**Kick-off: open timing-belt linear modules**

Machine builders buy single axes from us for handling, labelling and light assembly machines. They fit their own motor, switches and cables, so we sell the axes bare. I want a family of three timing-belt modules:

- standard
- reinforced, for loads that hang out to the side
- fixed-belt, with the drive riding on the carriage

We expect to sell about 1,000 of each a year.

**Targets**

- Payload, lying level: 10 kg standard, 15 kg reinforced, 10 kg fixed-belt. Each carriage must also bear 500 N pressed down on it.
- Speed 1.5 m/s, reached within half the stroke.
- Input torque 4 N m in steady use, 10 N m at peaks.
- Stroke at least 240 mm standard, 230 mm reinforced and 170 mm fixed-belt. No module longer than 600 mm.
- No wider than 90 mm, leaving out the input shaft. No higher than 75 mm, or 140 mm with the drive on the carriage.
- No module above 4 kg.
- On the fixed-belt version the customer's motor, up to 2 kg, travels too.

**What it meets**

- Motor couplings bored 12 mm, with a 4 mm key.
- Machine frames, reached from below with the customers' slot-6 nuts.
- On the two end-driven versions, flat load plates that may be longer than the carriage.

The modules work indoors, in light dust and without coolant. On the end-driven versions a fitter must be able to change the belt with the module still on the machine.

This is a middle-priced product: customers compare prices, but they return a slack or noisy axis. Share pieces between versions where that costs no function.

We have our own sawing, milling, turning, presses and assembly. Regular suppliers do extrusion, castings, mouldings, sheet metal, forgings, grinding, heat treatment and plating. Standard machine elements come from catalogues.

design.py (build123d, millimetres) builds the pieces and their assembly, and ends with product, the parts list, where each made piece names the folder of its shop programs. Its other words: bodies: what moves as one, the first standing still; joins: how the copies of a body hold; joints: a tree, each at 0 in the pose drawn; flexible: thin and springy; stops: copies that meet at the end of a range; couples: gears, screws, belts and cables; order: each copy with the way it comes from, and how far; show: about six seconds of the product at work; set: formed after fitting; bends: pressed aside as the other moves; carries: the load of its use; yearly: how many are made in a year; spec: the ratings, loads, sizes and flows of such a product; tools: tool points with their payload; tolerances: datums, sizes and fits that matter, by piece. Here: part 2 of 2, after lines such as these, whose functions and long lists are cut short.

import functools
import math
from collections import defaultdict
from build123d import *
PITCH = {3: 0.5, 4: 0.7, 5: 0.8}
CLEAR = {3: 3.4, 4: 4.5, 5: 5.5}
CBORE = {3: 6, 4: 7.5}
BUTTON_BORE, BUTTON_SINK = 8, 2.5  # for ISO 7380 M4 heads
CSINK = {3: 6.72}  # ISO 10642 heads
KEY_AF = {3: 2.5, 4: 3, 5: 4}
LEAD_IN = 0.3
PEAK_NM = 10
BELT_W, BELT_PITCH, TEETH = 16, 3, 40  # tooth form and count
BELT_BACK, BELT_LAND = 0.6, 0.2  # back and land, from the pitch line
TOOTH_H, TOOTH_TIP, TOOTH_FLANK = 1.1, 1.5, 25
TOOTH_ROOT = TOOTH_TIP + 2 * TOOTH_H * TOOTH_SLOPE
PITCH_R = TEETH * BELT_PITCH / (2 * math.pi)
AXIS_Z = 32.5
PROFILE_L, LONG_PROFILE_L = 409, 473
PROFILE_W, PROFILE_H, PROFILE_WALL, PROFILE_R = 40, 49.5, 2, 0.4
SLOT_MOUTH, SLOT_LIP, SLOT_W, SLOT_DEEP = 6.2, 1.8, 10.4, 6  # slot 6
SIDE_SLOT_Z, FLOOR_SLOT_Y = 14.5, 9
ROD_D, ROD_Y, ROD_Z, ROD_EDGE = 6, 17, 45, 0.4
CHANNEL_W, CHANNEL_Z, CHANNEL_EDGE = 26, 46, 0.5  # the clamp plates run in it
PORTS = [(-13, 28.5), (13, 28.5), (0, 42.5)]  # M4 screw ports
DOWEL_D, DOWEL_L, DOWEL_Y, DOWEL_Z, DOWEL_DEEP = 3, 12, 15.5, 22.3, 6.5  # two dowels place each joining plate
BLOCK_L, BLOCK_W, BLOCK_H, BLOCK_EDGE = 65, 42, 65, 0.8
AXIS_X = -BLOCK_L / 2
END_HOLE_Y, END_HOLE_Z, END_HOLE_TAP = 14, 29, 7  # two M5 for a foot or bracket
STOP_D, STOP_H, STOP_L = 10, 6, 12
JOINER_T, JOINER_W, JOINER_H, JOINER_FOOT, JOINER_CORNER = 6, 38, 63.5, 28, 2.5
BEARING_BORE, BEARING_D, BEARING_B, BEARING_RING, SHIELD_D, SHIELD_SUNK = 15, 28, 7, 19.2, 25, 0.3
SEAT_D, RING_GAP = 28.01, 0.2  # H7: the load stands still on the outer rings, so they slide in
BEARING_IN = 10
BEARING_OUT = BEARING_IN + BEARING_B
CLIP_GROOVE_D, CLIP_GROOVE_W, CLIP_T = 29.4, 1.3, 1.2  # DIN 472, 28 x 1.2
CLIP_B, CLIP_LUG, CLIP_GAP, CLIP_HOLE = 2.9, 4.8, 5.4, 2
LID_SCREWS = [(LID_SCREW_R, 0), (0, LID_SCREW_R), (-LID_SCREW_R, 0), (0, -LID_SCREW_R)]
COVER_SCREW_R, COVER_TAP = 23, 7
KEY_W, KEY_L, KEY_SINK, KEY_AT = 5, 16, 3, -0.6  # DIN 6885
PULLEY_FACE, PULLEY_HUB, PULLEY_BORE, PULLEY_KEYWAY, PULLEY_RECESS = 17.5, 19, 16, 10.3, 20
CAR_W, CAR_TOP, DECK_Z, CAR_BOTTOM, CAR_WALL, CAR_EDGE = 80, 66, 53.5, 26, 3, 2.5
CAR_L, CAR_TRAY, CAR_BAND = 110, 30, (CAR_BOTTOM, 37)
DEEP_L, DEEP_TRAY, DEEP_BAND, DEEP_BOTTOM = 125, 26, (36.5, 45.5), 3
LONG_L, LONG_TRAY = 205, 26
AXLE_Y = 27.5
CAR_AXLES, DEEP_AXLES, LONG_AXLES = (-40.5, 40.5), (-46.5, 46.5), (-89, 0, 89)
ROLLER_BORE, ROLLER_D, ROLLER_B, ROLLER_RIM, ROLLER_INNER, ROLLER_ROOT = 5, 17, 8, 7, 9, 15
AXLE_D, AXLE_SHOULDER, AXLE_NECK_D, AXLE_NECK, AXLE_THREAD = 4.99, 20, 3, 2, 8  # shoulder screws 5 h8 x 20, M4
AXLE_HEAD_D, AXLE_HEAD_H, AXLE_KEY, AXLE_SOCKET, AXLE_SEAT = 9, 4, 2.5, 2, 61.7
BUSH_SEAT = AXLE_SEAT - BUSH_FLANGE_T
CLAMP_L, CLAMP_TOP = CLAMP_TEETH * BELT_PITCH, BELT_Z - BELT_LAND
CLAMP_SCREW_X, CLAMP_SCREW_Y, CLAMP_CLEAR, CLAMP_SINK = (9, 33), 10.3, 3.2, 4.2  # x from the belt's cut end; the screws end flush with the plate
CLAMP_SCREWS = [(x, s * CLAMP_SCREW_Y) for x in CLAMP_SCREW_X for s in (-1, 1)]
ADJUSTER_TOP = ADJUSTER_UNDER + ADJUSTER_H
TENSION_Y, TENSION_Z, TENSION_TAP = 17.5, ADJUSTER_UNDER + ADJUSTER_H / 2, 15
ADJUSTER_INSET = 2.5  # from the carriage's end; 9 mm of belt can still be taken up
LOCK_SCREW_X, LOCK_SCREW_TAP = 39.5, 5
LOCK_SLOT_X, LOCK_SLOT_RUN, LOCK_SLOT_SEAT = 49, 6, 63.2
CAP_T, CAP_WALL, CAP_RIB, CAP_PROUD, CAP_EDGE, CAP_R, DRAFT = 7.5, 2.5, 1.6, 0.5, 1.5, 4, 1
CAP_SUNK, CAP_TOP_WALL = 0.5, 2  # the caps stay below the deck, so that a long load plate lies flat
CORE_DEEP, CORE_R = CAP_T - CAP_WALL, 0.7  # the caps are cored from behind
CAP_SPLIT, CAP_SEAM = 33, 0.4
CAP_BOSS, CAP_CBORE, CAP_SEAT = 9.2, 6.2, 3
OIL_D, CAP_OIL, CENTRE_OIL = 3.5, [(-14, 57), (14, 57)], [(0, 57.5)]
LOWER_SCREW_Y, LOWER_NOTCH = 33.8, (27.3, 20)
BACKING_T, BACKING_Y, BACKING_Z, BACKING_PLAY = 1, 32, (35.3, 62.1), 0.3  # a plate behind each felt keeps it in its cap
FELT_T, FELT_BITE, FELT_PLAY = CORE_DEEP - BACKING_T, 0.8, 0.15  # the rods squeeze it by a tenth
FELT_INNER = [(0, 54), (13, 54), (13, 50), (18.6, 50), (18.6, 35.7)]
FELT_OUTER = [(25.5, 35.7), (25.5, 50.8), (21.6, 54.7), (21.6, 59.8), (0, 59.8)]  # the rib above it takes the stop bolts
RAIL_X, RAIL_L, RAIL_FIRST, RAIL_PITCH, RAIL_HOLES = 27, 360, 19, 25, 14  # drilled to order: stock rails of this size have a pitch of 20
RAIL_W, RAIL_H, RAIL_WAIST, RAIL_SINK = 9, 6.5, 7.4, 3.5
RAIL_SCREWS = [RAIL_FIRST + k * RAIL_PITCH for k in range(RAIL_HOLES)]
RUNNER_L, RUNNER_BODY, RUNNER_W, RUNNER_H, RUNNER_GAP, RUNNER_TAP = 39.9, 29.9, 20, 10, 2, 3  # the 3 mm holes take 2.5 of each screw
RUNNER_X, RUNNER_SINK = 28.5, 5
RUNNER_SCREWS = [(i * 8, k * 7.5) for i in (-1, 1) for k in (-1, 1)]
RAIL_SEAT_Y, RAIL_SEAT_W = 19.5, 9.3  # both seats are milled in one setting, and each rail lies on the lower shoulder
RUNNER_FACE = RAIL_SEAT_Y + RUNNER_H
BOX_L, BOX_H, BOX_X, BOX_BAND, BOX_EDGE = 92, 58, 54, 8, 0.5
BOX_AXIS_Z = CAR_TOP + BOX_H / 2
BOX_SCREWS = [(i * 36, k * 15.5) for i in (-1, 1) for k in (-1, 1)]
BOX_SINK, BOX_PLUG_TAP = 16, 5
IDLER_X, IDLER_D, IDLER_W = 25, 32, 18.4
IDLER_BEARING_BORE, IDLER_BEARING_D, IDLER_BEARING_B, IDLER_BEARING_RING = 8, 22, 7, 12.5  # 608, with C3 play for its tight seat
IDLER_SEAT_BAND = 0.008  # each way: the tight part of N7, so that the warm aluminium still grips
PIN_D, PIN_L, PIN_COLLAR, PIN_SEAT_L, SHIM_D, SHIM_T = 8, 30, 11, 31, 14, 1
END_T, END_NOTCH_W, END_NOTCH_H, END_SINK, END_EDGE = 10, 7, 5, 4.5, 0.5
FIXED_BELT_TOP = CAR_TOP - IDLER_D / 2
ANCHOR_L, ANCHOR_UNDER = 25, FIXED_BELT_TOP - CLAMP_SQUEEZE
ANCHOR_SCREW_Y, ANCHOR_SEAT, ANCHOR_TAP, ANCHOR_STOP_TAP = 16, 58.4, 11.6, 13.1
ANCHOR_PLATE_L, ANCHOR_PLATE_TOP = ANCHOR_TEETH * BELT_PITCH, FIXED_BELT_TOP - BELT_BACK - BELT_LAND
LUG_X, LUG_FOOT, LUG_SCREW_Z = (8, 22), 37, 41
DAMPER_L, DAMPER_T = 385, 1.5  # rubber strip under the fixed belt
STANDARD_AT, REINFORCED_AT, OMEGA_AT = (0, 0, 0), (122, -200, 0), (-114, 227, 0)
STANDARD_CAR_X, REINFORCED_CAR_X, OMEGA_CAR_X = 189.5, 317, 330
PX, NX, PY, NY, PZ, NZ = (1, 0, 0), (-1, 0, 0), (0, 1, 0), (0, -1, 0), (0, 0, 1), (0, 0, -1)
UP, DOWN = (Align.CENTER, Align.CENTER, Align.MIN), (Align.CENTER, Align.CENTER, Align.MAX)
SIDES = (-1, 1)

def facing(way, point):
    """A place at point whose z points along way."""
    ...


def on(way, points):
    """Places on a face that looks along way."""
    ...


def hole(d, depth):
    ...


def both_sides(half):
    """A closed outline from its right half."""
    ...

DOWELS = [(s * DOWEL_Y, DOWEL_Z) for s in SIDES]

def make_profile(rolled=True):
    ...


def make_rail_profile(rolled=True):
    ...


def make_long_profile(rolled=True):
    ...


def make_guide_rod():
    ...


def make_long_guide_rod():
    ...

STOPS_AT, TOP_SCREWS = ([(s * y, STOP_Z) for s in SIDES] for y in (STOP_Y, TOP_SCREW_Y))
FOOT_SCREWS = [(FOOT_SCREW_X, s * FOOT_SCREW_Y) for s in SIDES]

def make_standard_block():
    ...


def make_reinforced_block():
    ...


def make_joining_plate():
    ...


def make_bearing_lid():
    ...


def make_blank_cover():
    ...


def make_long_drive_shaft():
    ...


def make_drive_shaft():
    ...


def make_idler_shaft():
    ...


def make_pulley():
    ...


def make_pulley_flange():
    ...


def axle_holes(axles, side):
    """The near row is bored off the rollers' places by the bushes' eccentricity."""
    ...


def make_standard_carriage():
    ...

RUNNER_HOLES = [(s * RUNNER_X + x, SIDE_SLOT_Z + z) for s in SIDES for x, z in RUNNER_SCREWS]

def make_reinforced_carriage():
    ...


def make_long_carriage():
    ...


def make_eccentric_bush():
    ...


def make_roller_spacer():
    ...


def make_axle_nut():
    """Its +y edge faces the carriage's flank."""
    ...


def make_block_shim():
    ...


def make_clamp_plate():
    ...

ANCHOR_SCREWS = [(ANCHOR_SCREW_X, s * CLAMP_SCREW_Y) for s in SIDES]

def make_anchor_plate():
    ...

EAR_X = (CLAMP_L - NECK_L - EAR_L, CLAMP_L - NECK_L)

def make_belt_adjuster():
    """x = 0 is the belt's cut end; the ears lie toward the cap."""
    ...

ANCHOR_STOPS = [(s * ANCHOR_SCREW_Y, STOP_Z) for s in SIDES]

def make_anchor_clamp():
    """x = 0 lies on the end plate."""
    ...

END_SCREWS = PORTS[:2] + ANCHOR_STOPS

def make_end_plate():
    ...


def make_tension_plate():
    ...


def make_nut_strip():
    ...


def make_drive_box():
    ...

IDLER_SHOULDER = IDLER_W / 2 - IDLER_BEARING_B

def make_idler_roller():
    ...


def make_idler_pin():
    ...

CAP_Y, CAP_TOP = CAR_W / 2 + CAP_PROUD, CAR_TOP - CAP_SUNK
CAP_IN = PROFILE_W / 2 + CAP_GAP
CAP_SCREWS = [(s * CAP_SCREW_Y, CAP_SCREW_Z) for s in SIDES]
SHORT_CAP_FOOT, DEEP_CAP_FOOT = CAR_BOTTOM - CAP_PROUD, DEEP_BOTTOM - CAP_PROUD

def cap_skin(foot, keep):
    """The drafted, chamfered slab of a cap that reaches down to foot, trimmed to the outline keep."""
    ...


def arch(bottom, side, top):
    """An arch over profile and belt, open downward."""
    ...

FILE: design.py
def felt_pocket(grow):
    (y0, foot), (_, knee), (y1, neck), (_, top) = FELT_OUTER[:4]
    return both_sides([(y0 + grow, foot - grow), (y0 + grow, knee + grow / 2), (y1 + grow, neck + grow / 2), (y1 + grow, top + grow)])


def cored(points):
    """A drafted core with round corners and a round floor."""
    with BuildPart(mode=Mode.PRIVATE) as core:
        with BuildSketch():
            Polygon(*points, align=None)
        extrude(amount=CORE_DEEP, dir=PZ)
        draft(core.faces().sort_by(Axis.Z)[1:-1], Plane.XY, DRAFT)
        fillet(core.edges().group_by(Axis.Z, tol_digits=1)[1], CORE_R + 0.3)
        fillet(core.faces().sort_by(Axis.Z)[-1].edges(), CORE_R)
    return core.part


def backing_seat():
    with BuildPart(mode=Mode.PRIVATE) as seat:
        with BuildSketch():
            with Locations((0, sum(BACKING_Z) / 2)):
                RectangleRounded(2 * (BACKING_Y + BACKING_PLAY), BACKING_Z[1] - BACKING_Z[0] + 2 * BACKING_PLAY, CORE_R)
        extrude(amount=BACKING_T, taper=DRAFT)
    return seat.part


def cap_hollows(bottom):
    """The felt's pocket, beyond a rib an arched pocket that goes round the screws' bosses, and the seat of the wiper plate."""
    rib, r, floor, (y, z) = FELT_PLAY + CAP_RIB, CAP_BOSS / 2, bottom + CAP_WALL, CAP_SCREWS[1]
    (inner, under), outer, top = (FELT_OUTER[0][0] + rib, FELT_OUTER[0][1] - rib), CAP_Y - CAP_WALL, CAP_TOP - CAP_TOP_WALL
    boss = [(y + r / 2, z + r), (y + r, z + r / 2), (y + r, z - r / 2), (y + r / 2, z - r), (inner, z - r)]
    foot = [(inner, under), (CAP_IN + CAP_WALL, under), (CAP_IN + CAP_WALL, floor)] if floor < under else [(inner, floor)]
    return [cored(felt_pocket(FELT_PLAY)), cored(both_sides([*boss, *foot, (outer, floor), (outer, top)])), backing_seat()]


def cap_screw_holes(points):
    with on(PZ, [(y, z, CAP_T) for y, z in points]):
        hole(CLEAR[3], CAP_T)
        Cone(CAP_CBORE / 2, CAP_CBORE / 2 + 0.1, CAP_T - CAP_SEAT, align=DOWN, mode=Mode.SUBTRACT)


def cap(foot, bottom, oil_holes):
    skin, hollows = cap_skin(foot, arch(bottom - (bottom == foot), CAP_Y + 5, CAP_TOP + 5)), cap_hollows(bottom)
    with BuildPart() as part:
        add(skin)
        add(hollows, mode=Mode.SUBTRACT)
        cap_screw_holes(CAP_SCREWS)
        with on(PZ, [(y, z, CAP_T) for y, z in oil_holes]):
            hole(OIL_D, CAP_WALL)
    return part.part


def make_standard_cap():
    return cap(SHORT_CAP_FOOT, SHORT_CAP_FOOT, CAP_OIL)


def make_omega_cap():
    return cap(SHORT_CAP_FOOT, SHORT_CAP_FOOT, CENTRE_OIL)


def make_upper_cap():
    return cap(DEEP_CAP_FOOT, CAP_SPLIT, CENTRE_OIL)


def lower_cap_hollows():
    """A cored pocket below and above the screw's boss."""
    inner, outer, knee = LOWER_NOTCH[0] + CAP_WALL, CAP_Y - CAP_WALL, LOWER_NOTCH[1] + CAP_WALL
    floor, top, nose = DEEP_CAP_FOOT + CAP_WALL, CAP_SPLIT - CAP_SEAM - CAP_WALL, CAP_IN + CAP_WALL
    below, above = ([(y, SIDE_SLOT_Z + s * dz) for y, dz in ((outer, CAP_BOSS / 4), (LOWER_SCREW_Y, CAP_BOSS / 2), (inner, CAP_BOSS / 4))] for s in SIDES)
    return [cored([*below, (inner, floor), (outer, floor)]), cored([*above, (inner, knee), (nose, knee), (nose, top), (outer, top)])]


def make_right_lower_cap():
    (y, z), top = LOWER_NOTCH, CAP_SPLIT - CAP_SEAM
    skin = cap_skin(DEEP_CAP_FOOT, [(y, 0), (CAP_Y + 5, 0), (CAP_Y + 5, top), (CAP_IN, top), (CAP_IN, z), (y, z)])
    hollows = lower_cap_hollows()
    with BuildPart() as part:
        add(skin)
        add(hollows, mode=Mode.SUBTRACT)
        cap_screw_holes([(LOWER_SCREW_Y, SIDE_SLOT_Z)])
    return part.part


def make_left_lower_cap():
    right = make_right_lower_cap()
    with BuildPart() as part:
        add(right)
        mirror(about=Plane.YZ, mode=Mode.REPLACE)
    return part.part


def wiper_outline():
    with BuildSketch() as outline:
        Polygon(*both_sides(FELT_INNER[1:] + FELT_OUTER[:-1]), align=None)
        with Locations(*[(s * ROD_Y, ROD_Z) for s in SIDES]):
            Circle(ROD_D / 2 - FELT_BITE, mode=Mode.SUBTRACT)
        fillet(outline.vertices(), 0.5)
    return outline.sketch


def make_wiper():
    with BuildPart() as part:
        extrude(wiper_outline(), amount=FELT_T, dir=PZ)
    return part.part


def wiper_plate_outline():
    with BuildSketch() as outline:
        Polygon(*arch(BACKING_Z[0], BACKING_Y, BACKING_Z[1]), align=None)
        fillet(outline.vertices(), BACKING_T)
    return outline.sketch


def make_wiper_plate():
    with BuildPart() as part:
        extrude(wiper_plate_outline(), amount=BACKING_T, dir=PZ)
        with Locations(*[(y, z, BACKING_T) for y, z in CAP_SCREWS]):
            hole(CLEAR[3], BACKING_T)
    return part.part


# ================================================================ Belts
# A belt's pitch line is a start (x, z) and stretches (length, curvature); it sets out along +x with its teeth down.
def belt_point(path, s, h):
    """The point s along the pitch line and h toward the belt's back."""
    (x, z), heading = path[0], 0
    for length, bend in path[1:]:
        run = min(s, length)
        if bend:
            x += (math.sin(heading + bend * run) - math.sin(heading)) / bend
            z -= (math.cos(heading + bend * run) - math.cos(heading)) / bend
        else:
            x, z = x + run * math.cos(heading), z + run * math.sin(heading)
        heading, s = heading + bend * run, s - run
    return x - h * math.sin(heading), z + h * math.cos(heading)


def belt_back(path, start, end):
    edges, s = [], 0
    for length, bend in path[1:]:
        a, b, s = max(s, start), min(s + length, end), s + length
        if b > a:
            first, middle, last = (belt_point(path, t, BELT_BACK) for t in (a, (a + b) / 2, b))
            edges.append(Edge.make_three_point_arc(first, middle, last) if bend else Edge.make_line(first, last))
    return edges


def belt_teeth(path, start, end):
    """The toothed side from mid-land to mid-land."""
    tooth = [(-TOOTH_ROOT / 2, 0), (-TOOTH_TIP / 2, TOOTH_H), (TOOTH_TIP / 2, TOOTH_H), (TOOTH_ROOT / 2, 0)]
    return [belt_point(path, start + (k + 0.5) * BELT_PITCH + u, -BELT_LAND - h) for k in range(round((end - start) / BELT_PITCH)) for u, h in tooth]


def belt(face):
    with BuildPart() as part:
        extrude(Plane.XZ * face, amount=BELT_W / 2, both=True)
    return part.part


def make_belt():
    """An open length whose cut ends lie at the inner ends of the two clamp plates; drawn as one standing loop"""
    half_turn, run = (math.pi * PITCH_R, -1 / PITCH_R), PROFILE_L + BLOCK_L
    path = [(AXIS_X + BELT_PITCH / 2, AXIS_Z + PITCH_R), (run - BELT_PITCH / 2, 0), half_turn, (run, 0), half_turn, (BELT_PITCH / 2, 0)]
    length = 2 * run + TEETH * BELT_PITCH
    return belt(Face(Wire(belt_back(path, 0, length)), [Wire.make_polygon(belt_teeth(path, 0, length))]))


IDLER_PITCH_R = IDLER_D / 2 + BELT_BACK
IDLER_SPAN = math.hypot(IDLER_X, BOX_AXIS_Z - CAR_TOP)
OMEGA_RISE = math.sqrt(IDLER_SPAN ** 2 - (PITCH_R + IDLER_PITCH_R) ** 2)
OMEGA_WRAP = math.atan2(BOX_AXIS_Z - CAR_TOP, IDLER_X) + math.asin((PITCH_R + IDLER_PITCH_R) / IDLER_SPAN)  # half of the wrap
OMEGA_START = OMEGA_CAR_X + BOX_X - IDLER_X
OMEGA_LOOP = [(OMEGA_WRAP * IDLER_PITCH_R, 1 / IDLER_PITCH_R), (OMEGA_RISE, 0), (2 * OMEGA_WRAP * PITCH_R, -1 / PITCH_R),
              (OMEGA_RISE, 0), (OMEGA_WRAP * IDLER_PITCH_R, 1 / IDLER_PITCH_R)]
OMEGA_LOOP_L = sum(length for length, _ in OMEGA_LOOP)
OMEGA_PATH = [(0, FIXED_BELT_TOP - BELT_BACK), (OMEGA_START, 0), *OMEGA_LOOP, (LONG_PROFILE_L, 0)]
OMEGA_BELT_L = BELT_PITCH * math.ceil((LONG_PROFILE_L + OMEGA_LOOP_L - 2 * IDLER_X) / BELT_PITCH)
OMEGA_CUTS = [BELT_PITCH * round(s / BELT_PITCH) for s in (0, OMEGA_START, OMEGA_START + OMEGA_LOOP_L, OMEGA_BELT_L)]
ANCHOR_DRAWN = belt_point(OMEGA_PATH, OMEGA_BELT_L, 0)[0] - LONG_PROFILE_L  # how much of its travel the far plate has made
OMEGA_PHASE = ((OMEGA_START + OMEGA_LOOP_L / 2) % BELT_PITCH - BELT_PITCH / 2) / PITCH_R  # the pulley's grooves meet the teeth


def omega_belt(k):
    """The fixed belt is one length. Its loop travels with the box, so it is drawn as near run, loop and far run"""
    start, end = OMEGA_CUTS[k:k + 2]
    ends = [[belt_point(OMEGA_PATH, s, h) for h in (BELT_BACK, -BELT_LAND)] for s in (start, end)]
    under = Wire.make_polygon([*ends[0], *belt_teeth(OMEGA_PATH, start, end), *reversed(ends[1])], close=False)
    return belt(Face(Wire([*belt_back(OMEGA_PATH, start, end), *under.edges()])))


def make_fixed_belt_near_run():
    return omega_belt(0)


def make_fixed_belt_loop():
    return omega_belt(1)


def make_fixed_belt_far_run():
    return omega_belt(2)


def make_damping_strip():
    with BuildPart() as part:
        Box(DAMPER_L, BELT_W, DAMPER_T, align=UP)
    return part.part


# ================================================================ Bought parts
def make_key():
    with BuildPart() as part:
        with BuildSketch():
            SlotOverall(KEY_L, KEY_W)
        extrude(amount=KEY_W)
    return part.part


def ring(bore, d, width):
    with BuildPart() as part:
        with BuildSketch():
            Circle(d / 2)
            Circle(bore / 2, mode=Mode.SUBTRACT)
        extrude(amount=width)
    return part.part


def make_bearing_inner():
    return ring(BEARING_BORE, BEARING_RING, BEARING_B)


def make_bearing_outer():
    """With its two shields."""
    plain = ring(BEARING_RING + RING_GAP, BEARING_D, BEARING_B)
    with BuildPart() as part:
        add(plain)
        with Locations(facing(NZ, (0, 0, 0)), facing(PZ, (0, 0, BEARING_B))):
            hole(SHIELD_D, SHIELD_SUNK)
    return part.part


def make_idler_bearing_inner():
    return ring(IDLER_BEARING_BORE, IDLER_BEARING_RING, IDLER_BEARING_B)


def make_idler_bearing_outer():
    return ring(IDLER_BEARING_RING + RING_GAP, IDLER_BEARING_D, IDLER_BEARING_B)


def make_shim():
    return ring(PIN_D + 0.05, SHIM_D, SHIM_T)


def make_roller_inner():
    with BuildPart() as part:
        Cylinder(ROLLER_INNER / 2, ROLLER_B)
        Cylinder(ROLLER_BORE / 2, ROLLER_B, mode=Mode.SUBTRACT)
    return part.part


def make_roller_outer():
    groove = ROD_D / 2 + 0.1
    with BuildPart() as part:
        with BuildSketch(Plane.XZ):
            with Locations((ROLLER_INNER / 2 + 0.03, 0)):
                Rectangle((ROLLER_D - ROLLER_INNER) / 2 - 0.03, ROLLER_RIM, align=(Align.MIN, Align.CENTER))
            with Locations((ROLLER_ROOT / 2 + groove, 0)):
                Circle(groove, mode=Mode.SUBTRACT)
        revolve(axis=Axis.Z)
    return part.part


def make_circlip():
    outer = CLIP_GROOVE_D / 2
    with BuildPart() as part:
        with BuildSketch():
            Circle(outer)
            with Locations((0, -0.2 * CLIP_B)):
                Circle(outer - 0.8 * CLIP_B, mode=Mode.SUBTRACT)
            eyes = [(s * (CLIP_GAP / 2 + CLIP_HOLE), CLIP_LUG - outer - CLIP_HOLE / 2) for s in SIDES]
            with Locations(*eyes):
                Circle(CLIP_HOLE + 0.2)
                Circle(CLIP_HOLE / 2, mode=Mode.SUBTRACT)
            Circle(outer, mode=Mode.INTERSECT)
            Rectangle(CLIP_GAP, 2 * outer, align=(Align.CENTER, Align.MAX), mode=Mode.SUBTRACT)
        extrude(amount=CLIP_T)
    return part.part


def rail_section(play):
    w, n, h = RAIL_W / 2 + play, RAIL_WAIST / 2 + play, RAIL_H
    with BuildSketch(Plane.YZ) as section:
        Polygon(*both_sides([(w, -play), (w, 0.45 * h), (n, 0.58 * h), (n, 0.68 * h), (w, 0.8 * h), (w, 0.95 * h + play), (w - 0.05 * h, h + play)]), align=None)
    return section.sketch


def make_rail():
    with BuildPart() as part:
        extrude(rail_section(0), amount=RAIL_L, dir=PX)
        with Locations(*[(x, 0, RAIL_H) for x in RAIL_SCREWS]):
            hole(3.5, RAIL_H)
            hole(CBORE[3], RAIL_SINK)
    return part.part


def make_ball_block():
    with BuildPart() as part:
        with Locations((0, 0, RUNNER_GAP)):
            Box(RUNNER_BODY, RUNNER_W, RUNNER_H - RUNNER_GAP, align=UP)
            Box(RUNNER_L, RUNNER_W - 0.6, RUNNER_H - RUNNER_GAP - 0.4, align=UP)
        extrude(rail_section(0.05), amount=RUNNER_L, both=True, mode=Mode.SUBTRACT)
        with Locations(*[(x, y, RUNNER_H) for x, y in RUNNER_SCREWS]):
            hole(3, RUNNER_TAP)
    return part.part


def socket(z, across, depth):
    with BuildSketch(Plane.XY.offset(z)) as hexagon:
        RegularPolygon(across / 2, 6, major_radius=False)
    extrude(hexagon.sketch, amount=-depth, mode=Mode.SUBTRACT)


def cap_screw(m, length):
    with BuildPart() as part:
        Cylinder((1.5 * m + 1) / 2, m, align=UP)
        chamfer(part.edges().sort_by(Axis.Z)[-1], m / 12)
        Cylinder(m / 2, length, align=DOWN)
        socket(m, KEY_AF[m], 0.55 * m)
    return part.part


def button_screw(m, length):
    r, h = 0.95 * m, 0.55 * m
    with BuildPart() as part:
        with BuildSketch(Plane.XZ):
            with BuildLine():
                Polyline((0.4 * r, h), (0, h), (0, -length), (m / 2, -length), (m / 2, 0), (r, 0), (r, 0.15 * h))
                RadiusArc((r, 0.15 * h), (0.4 * r, h), -1.1 * r)
            make_face()
        revolve(axis=Axis.Z)
        socket(h, KEY_AF[m] * 0.75, 0.6 * h)
    return part.part


def countersunk_screw(m, length):
    with BuildPart() as part:
        Cone(m / 2, CSINK[m] / 2, (CSINK[m] - m) / 2, align=DOWN)
        Cylinder(m / 2, length, align=DOWN)
        socket(0, KEY_AF[m] * 0.8, 0.44 * m)
    return part.part


def grub_screw(m, length):
    with BuildPart() as part:
        Cylinder(m / 2, length, align=DOWN)
        socket(0, m / 2, 0.6 * m)
    return part.part


def make_dowel():
    with BuildPart() as part:
        Cylinder(DOWEL_D / 2, DOWEL_L, align=UP)
        chamfer(part.edges().filter_by(GeomType.CIRCLE), DOWEL_D / 10)
    return part.part


def make_axle_bolt():
    with BuildPart() as part:
        Cylinder(AXLE_HEAD_D / 2, AXLE_HEAD_H, align=UP)
        Cylinder(AXLE_D / 2, AXLE_SHOULDER, align=DOWN)
        Cylinder(AXLE_NECK_D / 2, AXLE_SHOULDER + AXLE_NECK, align=DOWN)
        with Locations((0, 0, -AXLE_SHOULDER - AXLE_NECK)):
            Cylinder(2, AXLE_THREAD - AXLE_NECK, align=DOWN)
        rims = part.edges().filter_by(GeomType.CIRCLE).sort_by(Axis.Z)
        chamfer([rims[0], rims[-1]], LEAD_IN)
        socket(AXLE_HEAD_H, AXLE_KEY, AXLE_SOCKET)
    return part.part


def make_stop_bolt():
    with BuildPart() as part:
        Cylinder(STOP_D / 2, STOP_H, align=UP)
        fillet(part.edges().sort_by(Axis.Z)[-1], 1)
        Cylinder(2, STOP_L, align=DOWN)
        socket(STOP_H, KEY_AF[4], STOP_H - 1.5)
    return part.part


# ================================================================ The three modules: places, joints and order of assembly
PLACES, BODIES = defaultdict(list), defaultdict(list, frame=[])
JOINS, JOINTS, STOPS, COUPLES, BENDS, TOOLS, ORDER = [], [], [], [], [], [], []
MM_TO_DEGREES = 360 / (TEETH * BELT_PITCH)


def put(piece, place, body="frame"):
    """Adds a copy and gives its name."""
    PLACES[piece].append(place)
    name = f"{piece}-{len(PLACES[piece])}"
    BODIES[body].append(name)
    return name


def xyz(vector):
    return [round(v, 4) + 0 for v in vector]


def axis_of(place):
    return Plane(place).z_dir


def step(copies, way, travel):
    return {"put": copies if isinstance(copies, list) else [copies], "from": xyz(way), "travel": travel}


def fasten(piece, places, travel, body="frame"):
    """Puts screws, shims or bushes that all go in along their own z."""
    return step([put(piece, place, body) for place in places], axis_of(places[0]), travel)


def thread_lock(screws, holder):
    JOINS.extend([screw, holder, "glue"] for screw in screws)


def group(name, steps, way, travel):
    return [{"group": name, "steps": steps}, step("@" + name, way, travel)]


def hinge(name, on_body, place, axis):
    JOINTS.append({"name": name, "type": "hinge", "on": on_body, "moves": name, "at": xyz(place.position), "axis": list(axis)})


def slide(name, car, carriage, ends, payload):
    """ends: at each end of the stroke, the travel and the cap and stop bolt that meet."""
    JOINTS.append({"name": name, "type": "slide", "on": "frame", "moves": name, "at": xyz((car * Pos(0, 0, ROD_Z)).position),
                   "axis": list(PX), "range": [round(at, 2) for at, _, _ in ends]})
    STOPS.extend({"joint": name, "at": round(at, 2), "between": [cap, stop]} for at, cap, stop in ends)
    TOOLS.append({"on": carriage, "at": xyz((car * Pos(0, 0, CAR_TOP)).position), "payload_kg": payload})


def shaft_frame(point, side):
    """z points out of the block on that side, x (the keyways) down."""
    return Plane(point, x_dir=NZ, z_dir=(0, side, 0)).location


def bearing(place, body, fixed, shaft_copy):
    """Only the inner ring is pressed."""
    inner, outer = put("Bearing inner ring", place, body), put("Bearing outer ring", place, fixed)
    JOINS.append([inner, shaft_copy, "press"])
    return [outer, inner]


def keyed_pulley(name, hub, shaft_piece, fixed, way_in):
    """Gives the pulley and its steps: the back bearing slides in, the flanged pulley goes into its pocket, and the shaft with
    its key and front bearing is pressed through both, while a sleeve backs the inner ring."""
    wheel, shaft_copy, out = put("Pulley", hub, name), put(shaft_piece, hub, name), axis_of(hub)
    flanges = [fasten("Pulley flange", [end * Pos(0, 0, PULLEY_FACE / 2)], 5, name) for end in (hub, hub * Rot(180, 0, 0))]
    JOINS.extend([[wheel, shaft_copy, "press"], *([wheel, flange["put"][0], "stake"] for flange in flanges)])
    seat = hub * Plane((PULLEY_BORE / 2 - KEY_SINK, 0, KEY_AT), x_dir=PZ, z_dir=PX).location
    back, front = (bearing(hub * Pos(0, 0, z), name, fixed, shaft_copy) for z in (-BEARING_OUT, BEARING_IN))
    hinge(name, fixed, hub, PY)
    return wheel, [step(back, out, 45), *group(name + " pulley", [{"put": [wheel]}, *flanges], way_in, 60),
                   *group(name + " shaft", [{"put": [shaft_copy]}, fasten("Key", [seat], 10, name), step(front, out, 45)], out, 45)]


def lidded_unit(name, hub, shaft_piece, way_in):
    """Fills a standard block; the lid slides over the front bearing."""
    wheel, steps = keyed_pulley(name, hub, shaft_piece, "frame", way_in)
    return wheel, [*steps, fasten("Bearing lid", [hub], 45), fasten("Lid screw", [hub * Pos(x, y, BLOCK_W / 2) for x, y in LID_SCREWS], 12)]


def clipped_unit(name, point, shaft_piece, way_in, covered, fixed="frame", phase=0):
    """Fills a through bore: the back circlip is the shoulder, the front one locks all in, and a blank cover shuts each covered side."""
    mouths = {side: facing((0, side, 0), point) for side in SIDES}
    front, back = (fasten("Circlip", [mouths[side] * Pos(0, 0, BEARING_OUT)], 40, fixed) for side in SIDES)
    wheel, steps = keyed_pulley(name, shaft_frame(point, -1) * Rot(0, 0, phase), shaft_piece, fixed, way_in)
    steps = [back, *steps, front]
    for side in covered:
        face = mouths[side] * Pos(0, 0, BLOCK_W / 2)
        steps.append(fasten("Blank cover", [face], 10, fixed))
        steps.append(fasten("Cover screw", [face * Pos(0, k * COVER_SCREW_R) for k in SIDES], 10, fixed))
    return wheel, steps


def beam(at, profile_piece, rod_piece):
    """A profile with its two rods, which are laid in from the sides and rolled fast."""
    body = put(profile_piece, at)
    rods = [put(rod_piece, at * Pos(0.5, s * ROD_Y, ROD_Z)) for s in SIDES]
    JOINS.extend([r, body, "crimp"] for r in rods)
    ORDER.extend([step(body, PZ, 20), *(step(r, (0, s, 0), 15) for r, s in zip(rods, SIDES))])
    return body, rods


def block_ends(at):
    """The frames of both pulley blocks: x points from the block into the profile."""
    return at, at * Location((PROFILE_L, 0, 0), (0, 0, 180))


def mount_block(name, end, piece, filling):
    """Dowels and screws a joining plate to the profile, and screws the filled block to both its legs; gives a stop bolt."""
    out = -Plane(end).x_dir
    ORDER.append(fasten("Dowel", [end * facing(NX, (DOWEL_L / 2, y, z)) for y, z in DOWELS], 15))
    ORDER.append(step(put("Joining plate", end), out, 15))
    ORDER.append(fasten("Joining screw", [end * facing(NX, (BUTTON_SINK - JOINER_T, y, z)) for y, z in PORTS], 20))
    ORDER.extend(group(name + " block", [{"put": [put(piece, end)]}, *filling], out, 35))
    ORDER.append(fasten("Block screw", [end * facing(PX, (-BUTTON_SINK, y, z)) for y, z in TOP_SCREWS], 15))
    ORDER.append(fasten("Block screw", [end * facing(NZ, (x, y, BUTTON_SINK)) for x, y in FOOT_SCREWS], 15))
    ORDER.append(fasten("Stop bolt", [end * facing(PX, (0, y, z)) for y, z in STOPS_AT], 15))
    return ORDER[-1]["put"][0]


def carriage_ends(car):
    """The carriage's frame with x toward its near, then its far end."""
    return car * Rot(0, 0, 180), car


def clamp_belt(name, car, carriage, length, drive, idler, pulleys, at):
    """Threads the belt and clamps each end between a plate and an adjuster, just outside the carriage; gives the adjusters' frames.
    The near clamp slides in, the carriage is run over the far one, and their screws tension the belt. For a new belt only the caps come off."""
    ends = [end * Pos(length / 2 - ADJUSTER_INSET - CLAMP_L, 0, 0) for end in carriage_ends(car)]
    belt_copy, plates, way = put("Belt", at), [], CLAMP_L + 2 * ADJUSTER_INSET
    ORDER.append({"put": [belt_copy], "in_place": "threaded"})
    for end in ends:
        riding = [copy for body in [name, *(joint["name"] for joint in JOINTS if joint["on"] == name)] for copy in BODIES[body]]
        plates.append(put("Clamp plate", end * Pos(0, 0, CLAMP_TOP), name))
        steps = [{"put": plates[-1:]}, step(put("Belt adjuster", end, name), PZ, 15),
                 fasten("Clamp screw", [end * Pos(x, y, ADJUSTER_TOP - CLAMP_SINK) for x, y in CLAMP_SCREWS], 15, name),
                 fasten("Tension screw", [end * facing(PX, (EAR_X[1], s * TENSION_Y, TENSION_Z)) for s in SIDES], 35, name)]
        thread_lock(steps[-1]["put"], carriage)
        if end is ends[0]:
            ORDER.extend(group(name + " near clamp", steps, NX, way))
        else:
            ORDER.extend(group(name + " far clamp", steps, PZ, 25))
            ORDER[-1]["aside"] = {copy: [-way, 0, 0] for copy in riding}
    BENDS.extend([belt_copy, plate] for plate in plates)
    COUPLES.append({"follows": drive, "drive": name, "ratio": MM_TO_DEGREES, "between": [pulleys[0], plates[0]], "belt": belt_copy})
    COUPLES.append({"follows": idler, "drive": drive, "between": [pulleys[1], pulleys[0]], "belt": belt_copy})
    return ends


def fit_rollers(name, car, piece, axles, rods):
    """Gives a carriage and the steps that put its rollers on at the bench. All axle screws are driven from above."""
    carriage = put(piece, car, name)
    bushes = fasten("Eccentric bush", [car * Pos(x, y, BUSH_SEAT) for x, y in axle_holes(axles, -1)], 15, name)
    steps = [{"put": [carriage]}, bushes]
    for x in axles:
        way, travel = ((math.copysign(1, x), 0, 0), 30) if x else (NZ, 30)
        for side, rod_copy in zip(SIDES, rods):
            roller, axle = f"roller {len(PLACES['Roller outer ring']) + 1}", car * Location((x, side * AXLE_Y, 0), 90 - 90 * side)
            place = axle * Pos(0, 0, ROD_Z)
            rings = [put("Roller inner ring", place, name), put("Roller outer ring", place, roller)]
            hinge(roller, name, place, PZ)
            COUPLES.append({"follows": roller, "drive": name, "between": [rings[1], rod_copy], "friction": True})
            steps += [step(put("Roller spacer", axle * Pos(0, 0, DECK_Z), name), way, travel), step(rings, way, travel),
                      step(put("Axle nut", place * Pos(0, 0, -ROLLER_B / 2), name), way, travel),
                      fasten("Axle bolt", [axle * Pos(0, 0, AXLE_SEAT)], 35, name)]
    return carriage, steps


def run_on(name, steps, x, length):
    """The carriage runs onto the rods from the profile's near end."""
    ORDER.extend(group(name + " with rollers", steps, NX, x + length / 2 + 5))


def mount_caps(name, car, length, piece, lower=False):
    """Each cap drops over the profile with its felt and wiper plate in it; gives the near and the far cap."""
    caps = []
    for end in carriage_ends(car):
        back = end * facing(PX, (length / 2, 0, 0))
        caps.append(put(piece, back, name))
        inside = [put("Wiper", back * Pos(0, 0, BACKING_T), name), put("Wiper plate", back, name)]
        ORDER.extend(group(caps[-1] + " with felt", [{"put": [caps[-1]]}, *(step(copy, -axis_of(back), 10) for copy in inside)], PZ, 45))
        screws = list(CAP_SCREWS)
        if lower:
            for hand, s in (("Left lower cap", -1), ("Right lower cap", 1)):
                ORDER.append(step(put(hand, back, name), s * Plane(back).x_dir, 25))
                screws.append((s * LOWER_SCREW_Y, SIDE_SLOT_Z))
        ORDER.append(fasten("Cap screw", [back * Pos(y, z, CAP_SEAT) for y, z in screws], 10, name))
    return caps


def stroke(x, length, near, far, caps, stops):
    """The travel from x until a cap meets the stop bolts, whose seats lie at near and far."""
    half = length / 2 + CAP_T + STOP_H
    return list(zip((near + half - x, far - half - x), caps, stops))

def standard_module():
    name, at = "standard carriage", Pos(STANDARD_AT)
    car, ends, shafts = at * Pos(STANDARD_CAR_X, 0, 0), block_ends(at), ("standard input", "standard return")
    _, rods = beam(at, "Profile", "Guide rod")
    pulleys, fillings = zip(*[lidded_unit(unit, end * shaft_frame((AXIS_X, 0, AXIS_Z), -1), piece, Plane(end).x_dir)
                              for unit, end, piece in zip(shafts, ends, ("Long drive shaft", "Idler shaft"))])
    far_stop = mount_block(shafts[1], ends[1], "Standard block", fillings[1])
    carriage, steps = fit_rollers(name, car, "Standard carriage", CAR_AXLES, rods)
    run_on(name, steps, STANDARD_CAR_X, CAR_L)
    near_stop = mount_block(shafts[0], ends[0], "Standard block", fillings[0])
    clamp_belt(name, car, carriage, CAR_L, *shafts, pulleys, at)
    caps = mount_caps(name, car, CAR_L, "Standard cap")
    slide(name, car, carriage, stroke(STANDARD_CAR_X, CAR_L, 0, PROFILE_L, caps, (near_stop, far_stop)), 10)


def reinforced_module():
    name, at = "reinforced carriage", Pos(REINFORCED_AT)
    car, ends, shafts = at * Pos(REINFORCED_CAR_X, 0, 0), block_ends(at), ("reinforced return", "reinforced input")
    _, rods = beam(at, "Rail profile", "Guide rod")
    for s in SIDES:
        seat = at * facing((0, s, 0), (RAIL_X, s * RAIL_SEAT_Y, SIDE_SLOT_Z))
        ORDER.append(step(put("Nut strip", seat * Pos(0, 0, PROFILE_W / 2 - RAIL_SEAT_Y - SLOT_LIP)), NX, PROFILE_L))
        runners = [put("Ball block", seat * Pos(REINFORCED_CAR_X - RAIL_X + k * RUNNER_X, 0, 0), name) for k in SIDES]
        ORDER.append(step(put("Ball rail", seat), (0, s, 0), 15))
        ORDER.append(fasten("Rail screw", [seat * Pos(x, 0, RAIL_H - RAIL_SINK) for x in RAIL_SCREWS], 15))
        ORDER.extend(step(runner, PX, 145) for runner in runners)
    pulleys, fillings = zip(*[clipped_unit(unit, (end * Pos(AXIS_X, 0, AXIS_Z)).position, piece, Plane(end).x_dir, covered)
                              for unit, end, piece, covered in zip(shafts, ends, ("Idler shaft", "Drive shaft"), (SIDES, (1,)))])
    far_stop = mount_block(shafts[1], ends[1], "Reinforced block", fillings[1])
    carriage, steps = fit_rollers(name, car, "Reinforced carriage", DEEP_AXLES, rods)
    run_on(name, steps, REINFORCED_CAR_X, DEEP_L)
    for s in SIDES:
        shims = [car * Plane((k * RUNNER_X, s * RUNNER_FACE, SIDE_SLOT_Z), x_dir=(-s, 0, 0), z_dir=(0, s, 0)).location for k in SIDES]
        ORDER.append(step([put("Block shim", place, name) for place in shims], NZ, 25))
        ORDER.append(fasten("Ball block screw", [car * facing((0, s, 0), (x, s * (CAR_W / 2 - RUNNER_SINK), z)) for x, z in RUNNER_HOLES], 15, name))
    near_stop = mount_block(shafts[0], ends[0], "Reinforced block", fillings[0])
    adjusters = clamp_belt(name, car, carriage, DEEP_L, *shafts[::-1], pulleys[::-1], at)
    ORDER.append(fasten("Adjuster lock screw", [a * Pos(LOCK_SCREW_X, s * CLAMP_SCREW_Y, LOCK_SLOT_SEAT) for a in adjusters for s in SIDES], 12, name))
    caps = mount_caps(name, car, DEEP_L, "Upper cap", lower=True)
    slide(name, car, carriage, stroke(REINFORCED_CAR_X, DEEP_L, 0, PROFILE_L, caps, (near_stop, far_stop)), 15)


def omega_idler(name, place, carrier):
    """A smooth roller on two bearings and a pin, with a shim at each side."""
    roller, pin = put("Idler roller", place, name), put("Idler pin", place, carrier)
    steps = [{"put": [pin]}, step(roller, axis_of(place), 30)]
    for end in (place, place * Rot(180, 0, 0)):
        seat = end * Pos(0, 0, IDLER_SHOULDER)
        inner, outer = put("Idler bearing inner ring", seat, carrier), put("Idler bearing outer ring", seat, name)
        JOINS.append([outer, roller, "press"])
        steps += [step([outer, inner], axis_of(end), 20), fasten("Idler shim", [end * Pos(0, 0, IDLER_W / 2)], 10, carrier)]
    hinge(name, carrier, place, PY)
    return roller, group(name + " on its pin", steps, NZ, 30)


def omega_module():
    name, at = "omega carriage", Pos(OMEGA_AT)
    car = at * Pos(OMEGA_CAR_X, 0, 0)
    box, ends = car * Pos(BOX_X, 0, 0), (at, at * Location((LONG_PROFILE_L, 0, 0), (0, 0, 180)))
    body, rods = beam(at, "Long profile", "Long guide rod")
    ORDER.append(fasten("Damping strip", [at * Pos(LONG_PROFILE_L / 2, 0, CHANNEL_Z)], 10))
    JOINS.append([ORDER[-1]["put"][0], body, "glue"])
    carriage, carriage_steps = fit_rollers(name, car, "Long carriage", LONG_AXLES, rods)

    # At the bench the belt is led round the pulley in the open box; the idlers follow, and both tails hang through the deck.
    housing, loop = put("Drive box", box, name), put("Fixed belt loop", at, name)
    wheel, steps = clipped_unit("omega input", (box * Pos(0, 0, BOX_AXIS_Z)).position, "Drive shaft", NZ, (1,), name, math.degrees(OMEGA_PHASE))
    steps.append(fasten("Box plug", [box * facing(NX, (-BOX_L / 2, s * END_HOLE_Y, BOX_AXIS_Z)) for s in SIDES], 8, name))
    thread_lock(steps[-1]["put"], housing)
    steps.append({"put": [loop], "in_place": "threaded"})
    idlers = []
    for unit, s in (("near omega idler", -1), ("far omega idler", 1)):
        roller, idler_steps = omega_idler(unit, box * facing(PY, (s * IDLER_X, 0, CAR_TOP)), name)
        idlers.append((unit, roller))
        steps += idler_steps
    carriage_steps += group("filled drive box", [{"put": [housing]}, *steps], PZ, 30)
    carriage_steps.append(fasten("Box screw", [box * Pos(x, y, CAR_TOP + BOX_H - BOX_SINK) for x, y in BOX_SCREWS], 70, name))
    run_on(name, carriage_steps, OMEGA_CAR_X, LONG_L)

    seats = [end * Pos(-drawn, 0, ANCHOR_PLATE_TOP) for end, drawn in zip(ends, (0, ANCHOR_DRAWN))]
    ORDER.append(fasten("Anchor plate", seats, 15))
    plates, runs = ORDER[-1]["put"], [put("Fixed belt near run", at), put("Fixed belt far run", at)]
    ORDER.append({"put": runs, "in_place": "threaded"})
    COUPLES.append({"follows": "omega input", "drive": name, "ratio": -MM_TO_DEGREES, "between": [wheel, loop]})
    COUPLES.extend({"follows": unit, "drive": name, "between": [roller, run], "friction": True} for (unit, roller), run in zip(idlers, runs))
    BENDS.append([loop, wheel])

    stops = []
    for end, seat, plate, piece in zip(ends, seats, plates, ("End plate", "Tension plate")):
        clamp, out = put("Anchor clamp", end), -Plane(end).x_dir
        bolts = fasten("Stop bolt", [end * facing(PX, (ANCHOR_L, y, z)) for y, z in ANCHOR_STOPS], 15)
        stops.append(bolts["put"][0])
        ORDER.extend(group(clamp + " with stops", [{"put": [clamp]}, bolts], out, ANCHOR_PLATE_L + 5))
        ORDER.append(step(put(piece, end), out, 15))
        ORDER.append(fasten("End screw", [end * facing(NX, (END_SINK - END_T, y, z)) for y, z in END_SCREWS], 25))
        if piece == "Tension plate":
            ORDER.append(fasten("Tension screw", [end * facing(NX, (END_SINK - END_T, 0, LUG_SCREW_Z))], 35))
            thread_lock(ORDER[-1]["put"], plate)
        ORDER.append(fasten("Anchor screw", [seat * Pos(x, y, ANCHOR_SEAT - ANCHOR_PLATE_TOP) for x, y in ANCHOR_SCREWS], 25))
    caps = mount_caps(name, car, LONG_L, "Omega cap")
    slide(name, car, carriage, stroke(OMEGA_CAR_X, LONG_L, ANCHOR_L, LONG_PROFILE_L - ANCHOR_L, caps, stops), 10)


standard_module()
reinforced_module()
omega_module()


def copies(name, shape):
    return [place * shape for place in PLACES[name]]


if __name__ == "__main__":
    assembly = Compound(children=[
        *copies("Profile", make_profile()),  # Profile
        *copies("Rail profile", make_rail_profile()),  # Rail profile
        *copies("Long profile", make_long_profile()),  # Long profile
        *copies("Guide rod", make_guide_rod()),  # Guide rod
        *copies("Long guide rod", make_long_guide_rod()),  # Long guide rod
        *copies("Standard block", make_standard_block()),  # Standard block
        *copies("Reinforced block", make_reinforced_block()),  # Reinforced block
        *copies("Joining plate", make_joining_plate()),  # Joining plate
        *copies("Bearing lid", make_bearing_lid()),  # Bearing lid
        *copies("Blank cover", make_blank_cover()),  # Blank cover
        *copies("Long drive shaft", make_long_drive_shaft()),  # Long drive shaft
        *copies("Drive shaft", make_drive_shaft()),  # Drive shaft
        *copies("Idler shaft", make_idler_shaft()),  # Idler shaft
        *copies("Standard carriage", make_standard_carriage()),  # Standard carriage
        *copies("Reinforced carriage", make_reinforced_carriage()),  # Reinforced carriage
        *copies("Long carriage", make_long_carriage()),  # Long carriage
        *copies("Eccentric bush", make_eccentric_bush()),  # Eccentric bush
        *copies("Roller spacer", make_roller_spacer()),  # Roller spacer
        *copies("Axle nut", make_axle_nut()),  # Axle nut
        *copies("Block shim", make_block_shim()),  # Block shim
        *copies("Clamp plate", make_clamp_plate()),  # Clamp plate
        *copies("Belt adjuster", make_belt_adjuster()),  # Belt adjuster
        *copies("Anchor plate", make_anchor_plate()),  # Anchor plate
        *copies("Anchor clamp", make_anchor_clamp()),  # Anchor clamp
        *copies("End plate", make_end_plate()),  # End plate
        *copies("Tension plate", make_tension_plate()),  # Tension plate
        *copies("Nut strip", make_nut_strip()),  # Nut strip
        *copies("Drive box", make_drive_box()),  # Drive box
        *copies("Idler roller", make_idler_roller()),  # Idler roller
        *copies("Idler pin", make_idler_pin()),  # Idler pin
        *copies("Standard cap", make_standard_cap()),  # Standard cap
        *copies("Omega cap", make_omega_cap()),  # Omega cap
        *copies("Upper cap", make_upper_cap()),  # Upper cap
        *copies("Right lower cap", make_right_lower_cap()),  # Right lower cap
        *copies("Left lower cap", make_left_lower_cap()),  # Left lower cap
        *copies("Wiper", make_wiper()),  # Wiper
        *copies("Wiper plate", make_wiper_plate()),  # Wiper plate
        *copies("Belt", make_belt()),  # Belt
        *copies("Fixed belt near run", make_fixed_belt_near_run()),  # Fixed belt near run
        *copies("Fixed belt loop", make_fixed_belt_loop()),  # Fixed belt loop
        *copies("Fixed belt far run", make_fixed_belt_far_run()),  # Fixed belt far run
        *copies("Damping strip", make_damping_strip()),  # Damping strip
        *copies("Pulley", make_pulley()),  # Pulley
        *copies("Pulley flange", make_pulley_flange()),  # Pulley flange
        *copies("Dowel", make_dowel()),  # Dowel
        *copies("Key", make_key()),  # Key
        *copies("Bearing inner ring", make_bearing_inner()),  # Bearing inner ring
        *copies("Bearing outer ring", make_bearing_outer()),  # Bearing outer ring
        *copies("Idler bearing inner ring", make_idler_bearing_inner()),  # Idler bearing inner ring
        *copies("Idler bearing outer ring", make_idler_bearing_outer()),  # Idler bearing outer ring
        *copies("Idler shim", make_shim()),  # Idler shim
        *copies("Circlip", make_circlip()),  # Circlip
        *copies("Roller inner ring", make_roller_inner()),  # Roller inner ring
        *copies("Roller outer ring", make_roller_outer()),  # Roller outer ring
        *copies("Ball rail", make_rail()),  # Ball rail
        *copies("Ball block", make_ball_block()),  # Ball block
        *copies("Stop bolt", make_stop_bolt()),  # Stop bolt
        *copies("Axle bolt", make_axle_bolt()),  # Axle bolt
        *copies("Joining screw", button_screw(4, 16)),  # Joining screw
        *copies("Block screw", button_screw(4, 12)),  # Block screw
        *copies("Lid screw", countersunk_screw(3, 8)),  # Lid screw
        *copies("Cover screw", countersunk_screw(3, 6)),  # Cover screw
        *copies("Clamp screw", cap_screw(3, 8)),  # Clamp screw
        *copies("Anchor screw", cap_screw(3, 16)),  # Anchor screw
        *copies("End screw", cap_screw(4, 16)),  # End screw
        *copies("Tension screw", cap_screw(4, 25)),  # Tension screw
        *copies("Adjuster lock screw", button_screw(3, 8)),  # Adjuster lock screw
        *copies("Cap screw", cap_screw(3, 8)),  # Cap screw
        *copies("Rail screw", cap_screw(3, 8)),  # Rail screw
        *copies("Ball block screw", cap_screw(3, 8)),  # Ball block screw
        *copies("Box screw", cap_screw(4, 50)),  # Box screw
        *copies("Box plug", grub_screw(4, 4)),  # Box plug
    ])

SILVER = {"material": "aluminium 6063-T6", "finish": "aluminium"}
CHANNEL = {"material": "aluminium 6063-T6", "finish": "black anodised"}
BLACK = {"material": "aluminium 6061-T6", "finish": "black anodised"}
SHEET = {"material": "aluminium 5052-H32", "finish": "black anodised"}
BARE = {"material": "aluminium 6061-T6", "finish": "aluminium"}
ROD = {"material": "hardened shaft steel", "finish": "chrome"}
SHAFT = {"material": "steel C45", "finish": "bright steel"}
BUSH = {"material": "free-cutting steel 11SMnPb30", "finish": "blackened steel"}
STAINLESS = {"material": "stainless steel 304", "finish": "stainless steel"}
ZINC = {"material": "mild steel S235", "finish": "zinc steel"}
GALVANISED = {"material": "galvanised steel DX51D", "finish": "zinc steel"}
CAP = {"material": "acetal (POM)", "finish": "#4fc3d0 plastic"}
FELT = {"material": "felt", "finish": "grey felt"}
BELT = {"material": "TPU", "finish": "black rubber", "flexible": True}
GROUND = {"material": "bearing steel", "finish": "ground steel"}
OPEN_BELT = "timing belt AT3 high-power, 16 wide, steel cords, 1000 N, open"
FIXED_BELT = f"{OPEN_BELT}, {OMEGA_BELT_L} long"
ROLLER = "grooved track roller bearing LFR50/5, 5 x 17 x 8, for 6 mm rod"
RAIL = "profile rail and carriages miniature 9, long, 360 long, holes at 25, 2.55 kN"
RANGE = {joint["name"]: joint["range"] for joint in JOINTS if "range" in joint}

product = {
    "name": "Belt-driven linear modules: standard, reinforced and fixed-belt",
    "yearly": 1000,
    "pieces": {
        "Profile": {"folder": "profile", **SILVER, "set": True},
        "Rail profile": {"folder": "rail_profile", **SILVER, "set": True},
        "Long profile": {"folder": "long_profile", **SILVER, "set": True},
        "Guide rod": {"folder": "guide_rod", **ROD},
        "Long guide rod": {"folder": "long_guide_rod", **ROD},
        "Standard block": {"folder": "standard_block", **BLACK},
        "Reinforced block": {"folder": "reinforced_block", **BLACK},
        "Joining plate": {"folder": "joining_plate", **BLACK},
        "Bearing lid": {"folder": "bearing_lid", **BLACK},
        "Blank cover": {"folder": "blank_cover", **SHEET},
        "Long drive shaft": {"folder": "long_drive_shaft", **SHAFT},
        "Drive shaft": {"folder": "drive_shaft", **SHAFT},
        "Idler shaft": {"folder": "idler_shaft", **SHAFT},
        "Pulley": {"folder": "pulley", **BARE, "set": True},
        "Pulley flange": {"folder": "pulley_flange", **GALVANISED},
        "Standard carriage": {"folder": "standard_carriage", **CHANNEL},
        "Reinforced carriage": {"folder": "reinforced_carriage", **CHANNEL},
        "Long carriage": {"folder": "long_carriage", **CHANNEL},
        "Eccentric bush": {"folder": "eccentric_bush", **BUSH},
        "Roller spacer": {"folder": "roller_spacer", **BUSH},
        "Axle nut": {"folder": "axle_nut", **ZINC},
        "Block shim": {"folder": "block_shim", **STAINLESS},
        "Clamp plate": {"folder": "clamp_plate", **BARE},
        "Belt adjuster": {"folder": "belt_adjuster", **BARE},
        "Anchor plate": {"folder": "anchor_plate", **BARE},
        "Anchor clamp": {"folder": "anchor_clamp", **BLACK},
        "End plate": {"folder": "end_plate", **BLACK},
        "Tension plate": {"folder": "tension_plate", **BLACK},
        "Nut strip": {"folder": "nut_strip", **ZINC},
        "Drive box": {"folder": "drive_box", **BLACK},
        "Idler roller": {"folder": "idler_roller", **BARE},
        "Idler pin": {"folder": "idler_pin", **SHAFT},
        "Standard cap": {"folder": "standard_cap", **CAP},
        "Omega cap": {"folder": "omega_cap", **CAP},
        "Upper cap": {"folder": "upper_cap", **CAP},
        "Right lower cap": {"folder": "right_lower_cap", **CAP},
        "Left lower cap": {"folder": "left_lower_cap", **CAP},
        "Wiper": {"folder": "wiper", **FELT},
        "Wiper plate": {"folder": "wiper_plate", **GALVANISED},
        "Belt": {"bought": f"{OPEN_BELT}, cut from 1068", **BELT, "grams": 37},
        "Fixed belt near run": {"bought": FIXED_BELT, **BELT, "grams": 13},
        "Fixed belt loop": {"bought": FIXED_BELT, **BELT, "grams": 6},
        "Fixed belt far run": {"bought": FIXED_BELT, **BELT, "grams": 2},
        "Damping strip": {"bought": "self-adhesive EPDM strip 16 x 1.5, 385 long", "material": "rubber EPDM", "finish": "black rubber", "grams": 11},
        "Dowel": {"bought": "ISO2338 3x12"},
        "Key": {"bought": "parallel key DIN6885 A 5 x 5 x 16, steel C45", "material": "steel C45", "finish": "bright steel", "grams": 2.9},
        "Bearing inner ring": {"bought": "BEARING 6902", "finish": "bright steel"},
        "Bearing outer ring": {"bought": "BEARING 6902", "finish": "bright steel"},
        "Idler bearing inner ring": {"bought": "BEARING 608"},  # ordered as 608-2RS C3
        "Idler bearing outer ring": {"bought": "BEARING 608"},
        "Idler shim": {"bought": "shim ring 8 x 14 x 1, steel, DIN 988", "material": "steel", "finish": "bright steel", "grams": 0.8},
        "Circlip": {"bought": "bore circlip DIN 472 28 x 1.2, groove 29.4 x 1.3", "material": "spring steel", "finish": "zinc steel", "grams": 1.8, "flexible": True},
        "Roller inner ring": {"bought": ROLLER, **GROUND, "grams": 2.5},
        "Roller outer ring": {"bought": ROLLER, **GROUND, "grams": 6.5},
        "Ball rail": {"bought": RAIL, "material": "bearing steel", "finish": "grey steel", "grams": 137},
        "Ball block": {"bought": RAIL, **GROUND, "grams": 26, "threads": [
            {"male": False, "d": 3, "pitch": PITCH[3], "from": [x, y, RUNNER_H], "to": [x, y, RUNNER_H - RUNNER_TAP]} for x, y in RUNNER_SCREWS]},
        "Stop bolt": {"bought": "stopper bolt M4 x 12, socket head with urethane face", "material": "steel", "finish": "black rubber", "grams": 3, "threads": [
            {"male": True, "d": 4, "pitch": PITCH[4], "from": [0, 0, 0], "to": [0, 0, -STOP_L]}]},
        "Axle bolt": {"bought": "shoulder screw 5 x 20, M4, stainless", **STAINLESS, "grams": 5.7, "threads": [
            {"male": True, "d": 4, "pitch": PITCH[4], "from": [0, 0, -AXLE_SHOULDER - AXLE_NECK], "to": [0, 0, -AXLE_SHOULDER - AXLE_THREAD]}]},
        "Joining screw": {"bought": "ISO7380 M4x16", "finish": "black steel"},
        "Block screw": {"bought": "ISO7380 M4x12", "finish": "black steel"},
        "Lid screw": {"bought": "ISO10642 M3x8", "finish": "black steel"},
        "Cover screw": {"bought": "ISO10642 M3x6", "finish": "black steel"},
        "Clamp screw": {"bought": "ISO4762 M3x8", "finish": "black steel"},
        "Anchor screw": {"bought": "ISO4762 M3x16", "finish": "black steel"},
        "End screw": {"bought": "ISO4762 M4x16", "finish": "black steel"},
        "Tension screw": {"bought": "ISO4762 M4x25", "finish": "black steel"},
        "Adjuster lock screw": {"bought": "ISO7380 M3x8", "finish": "black steel"},
        "Cap screw": {"bought": "ISO4762 M3x8", "finish": "black steel"},
        "Rail screw": {"bought": "ISO4762 M3x8", "finish": "black steel"},
        "Ball block screw": {"bought": "ISO4762 M3x8", "finish": "black steel"},
        "Box screw": {"bought": "ISO4762 M4x50", "finish": "black steel"},
        "Box plug": {"bought": "ISO4026 M4x4", "finish": "stainless steel"},
    },
    "bodies": dict(BODIES),
    "joins": JOINS,
    "joints": JOINTS,
    "stops": STOPS,
    "couples": COUPLES,
    "bends": BENDS,
    "tools": TOOLS,
    "order": ORDER,
    "show": [
        {"move": {name: ends[0] + 2 for name, ends in RANGE.items()}, "seconds": 1.6},
        {"move": {name: ends[1] - 2 for name, ends in RANGE.items()}, "seconds": 1.6},
        {"move": {name: sum(ends) / 2 for name, ends in RANGE.items()}, "seconds": 1.2},
        {"move": {name: 0 for name in RANGE}, "seconds": 1.2},
    ],
    "tolerances": {"Idler roller": {"features": [
        {"at": [0, 0, s * (IDLER_W - IDLER_BEARING_B) / 2], "size": [-IDLER_SEAT_BAND, IDLER_SEAT_BAND]} for s in SIDES]}},
    "carries": [{"on": [tool["on"]], "newtons": 500} for tool in TOOLS],
    "spec": {
        "grams": 9200,
        "loads": [{"joint": f"{module} input", "newton_metres": PEAK_NM} for module in ("standard", "reinforced", "omega")],
    },
}
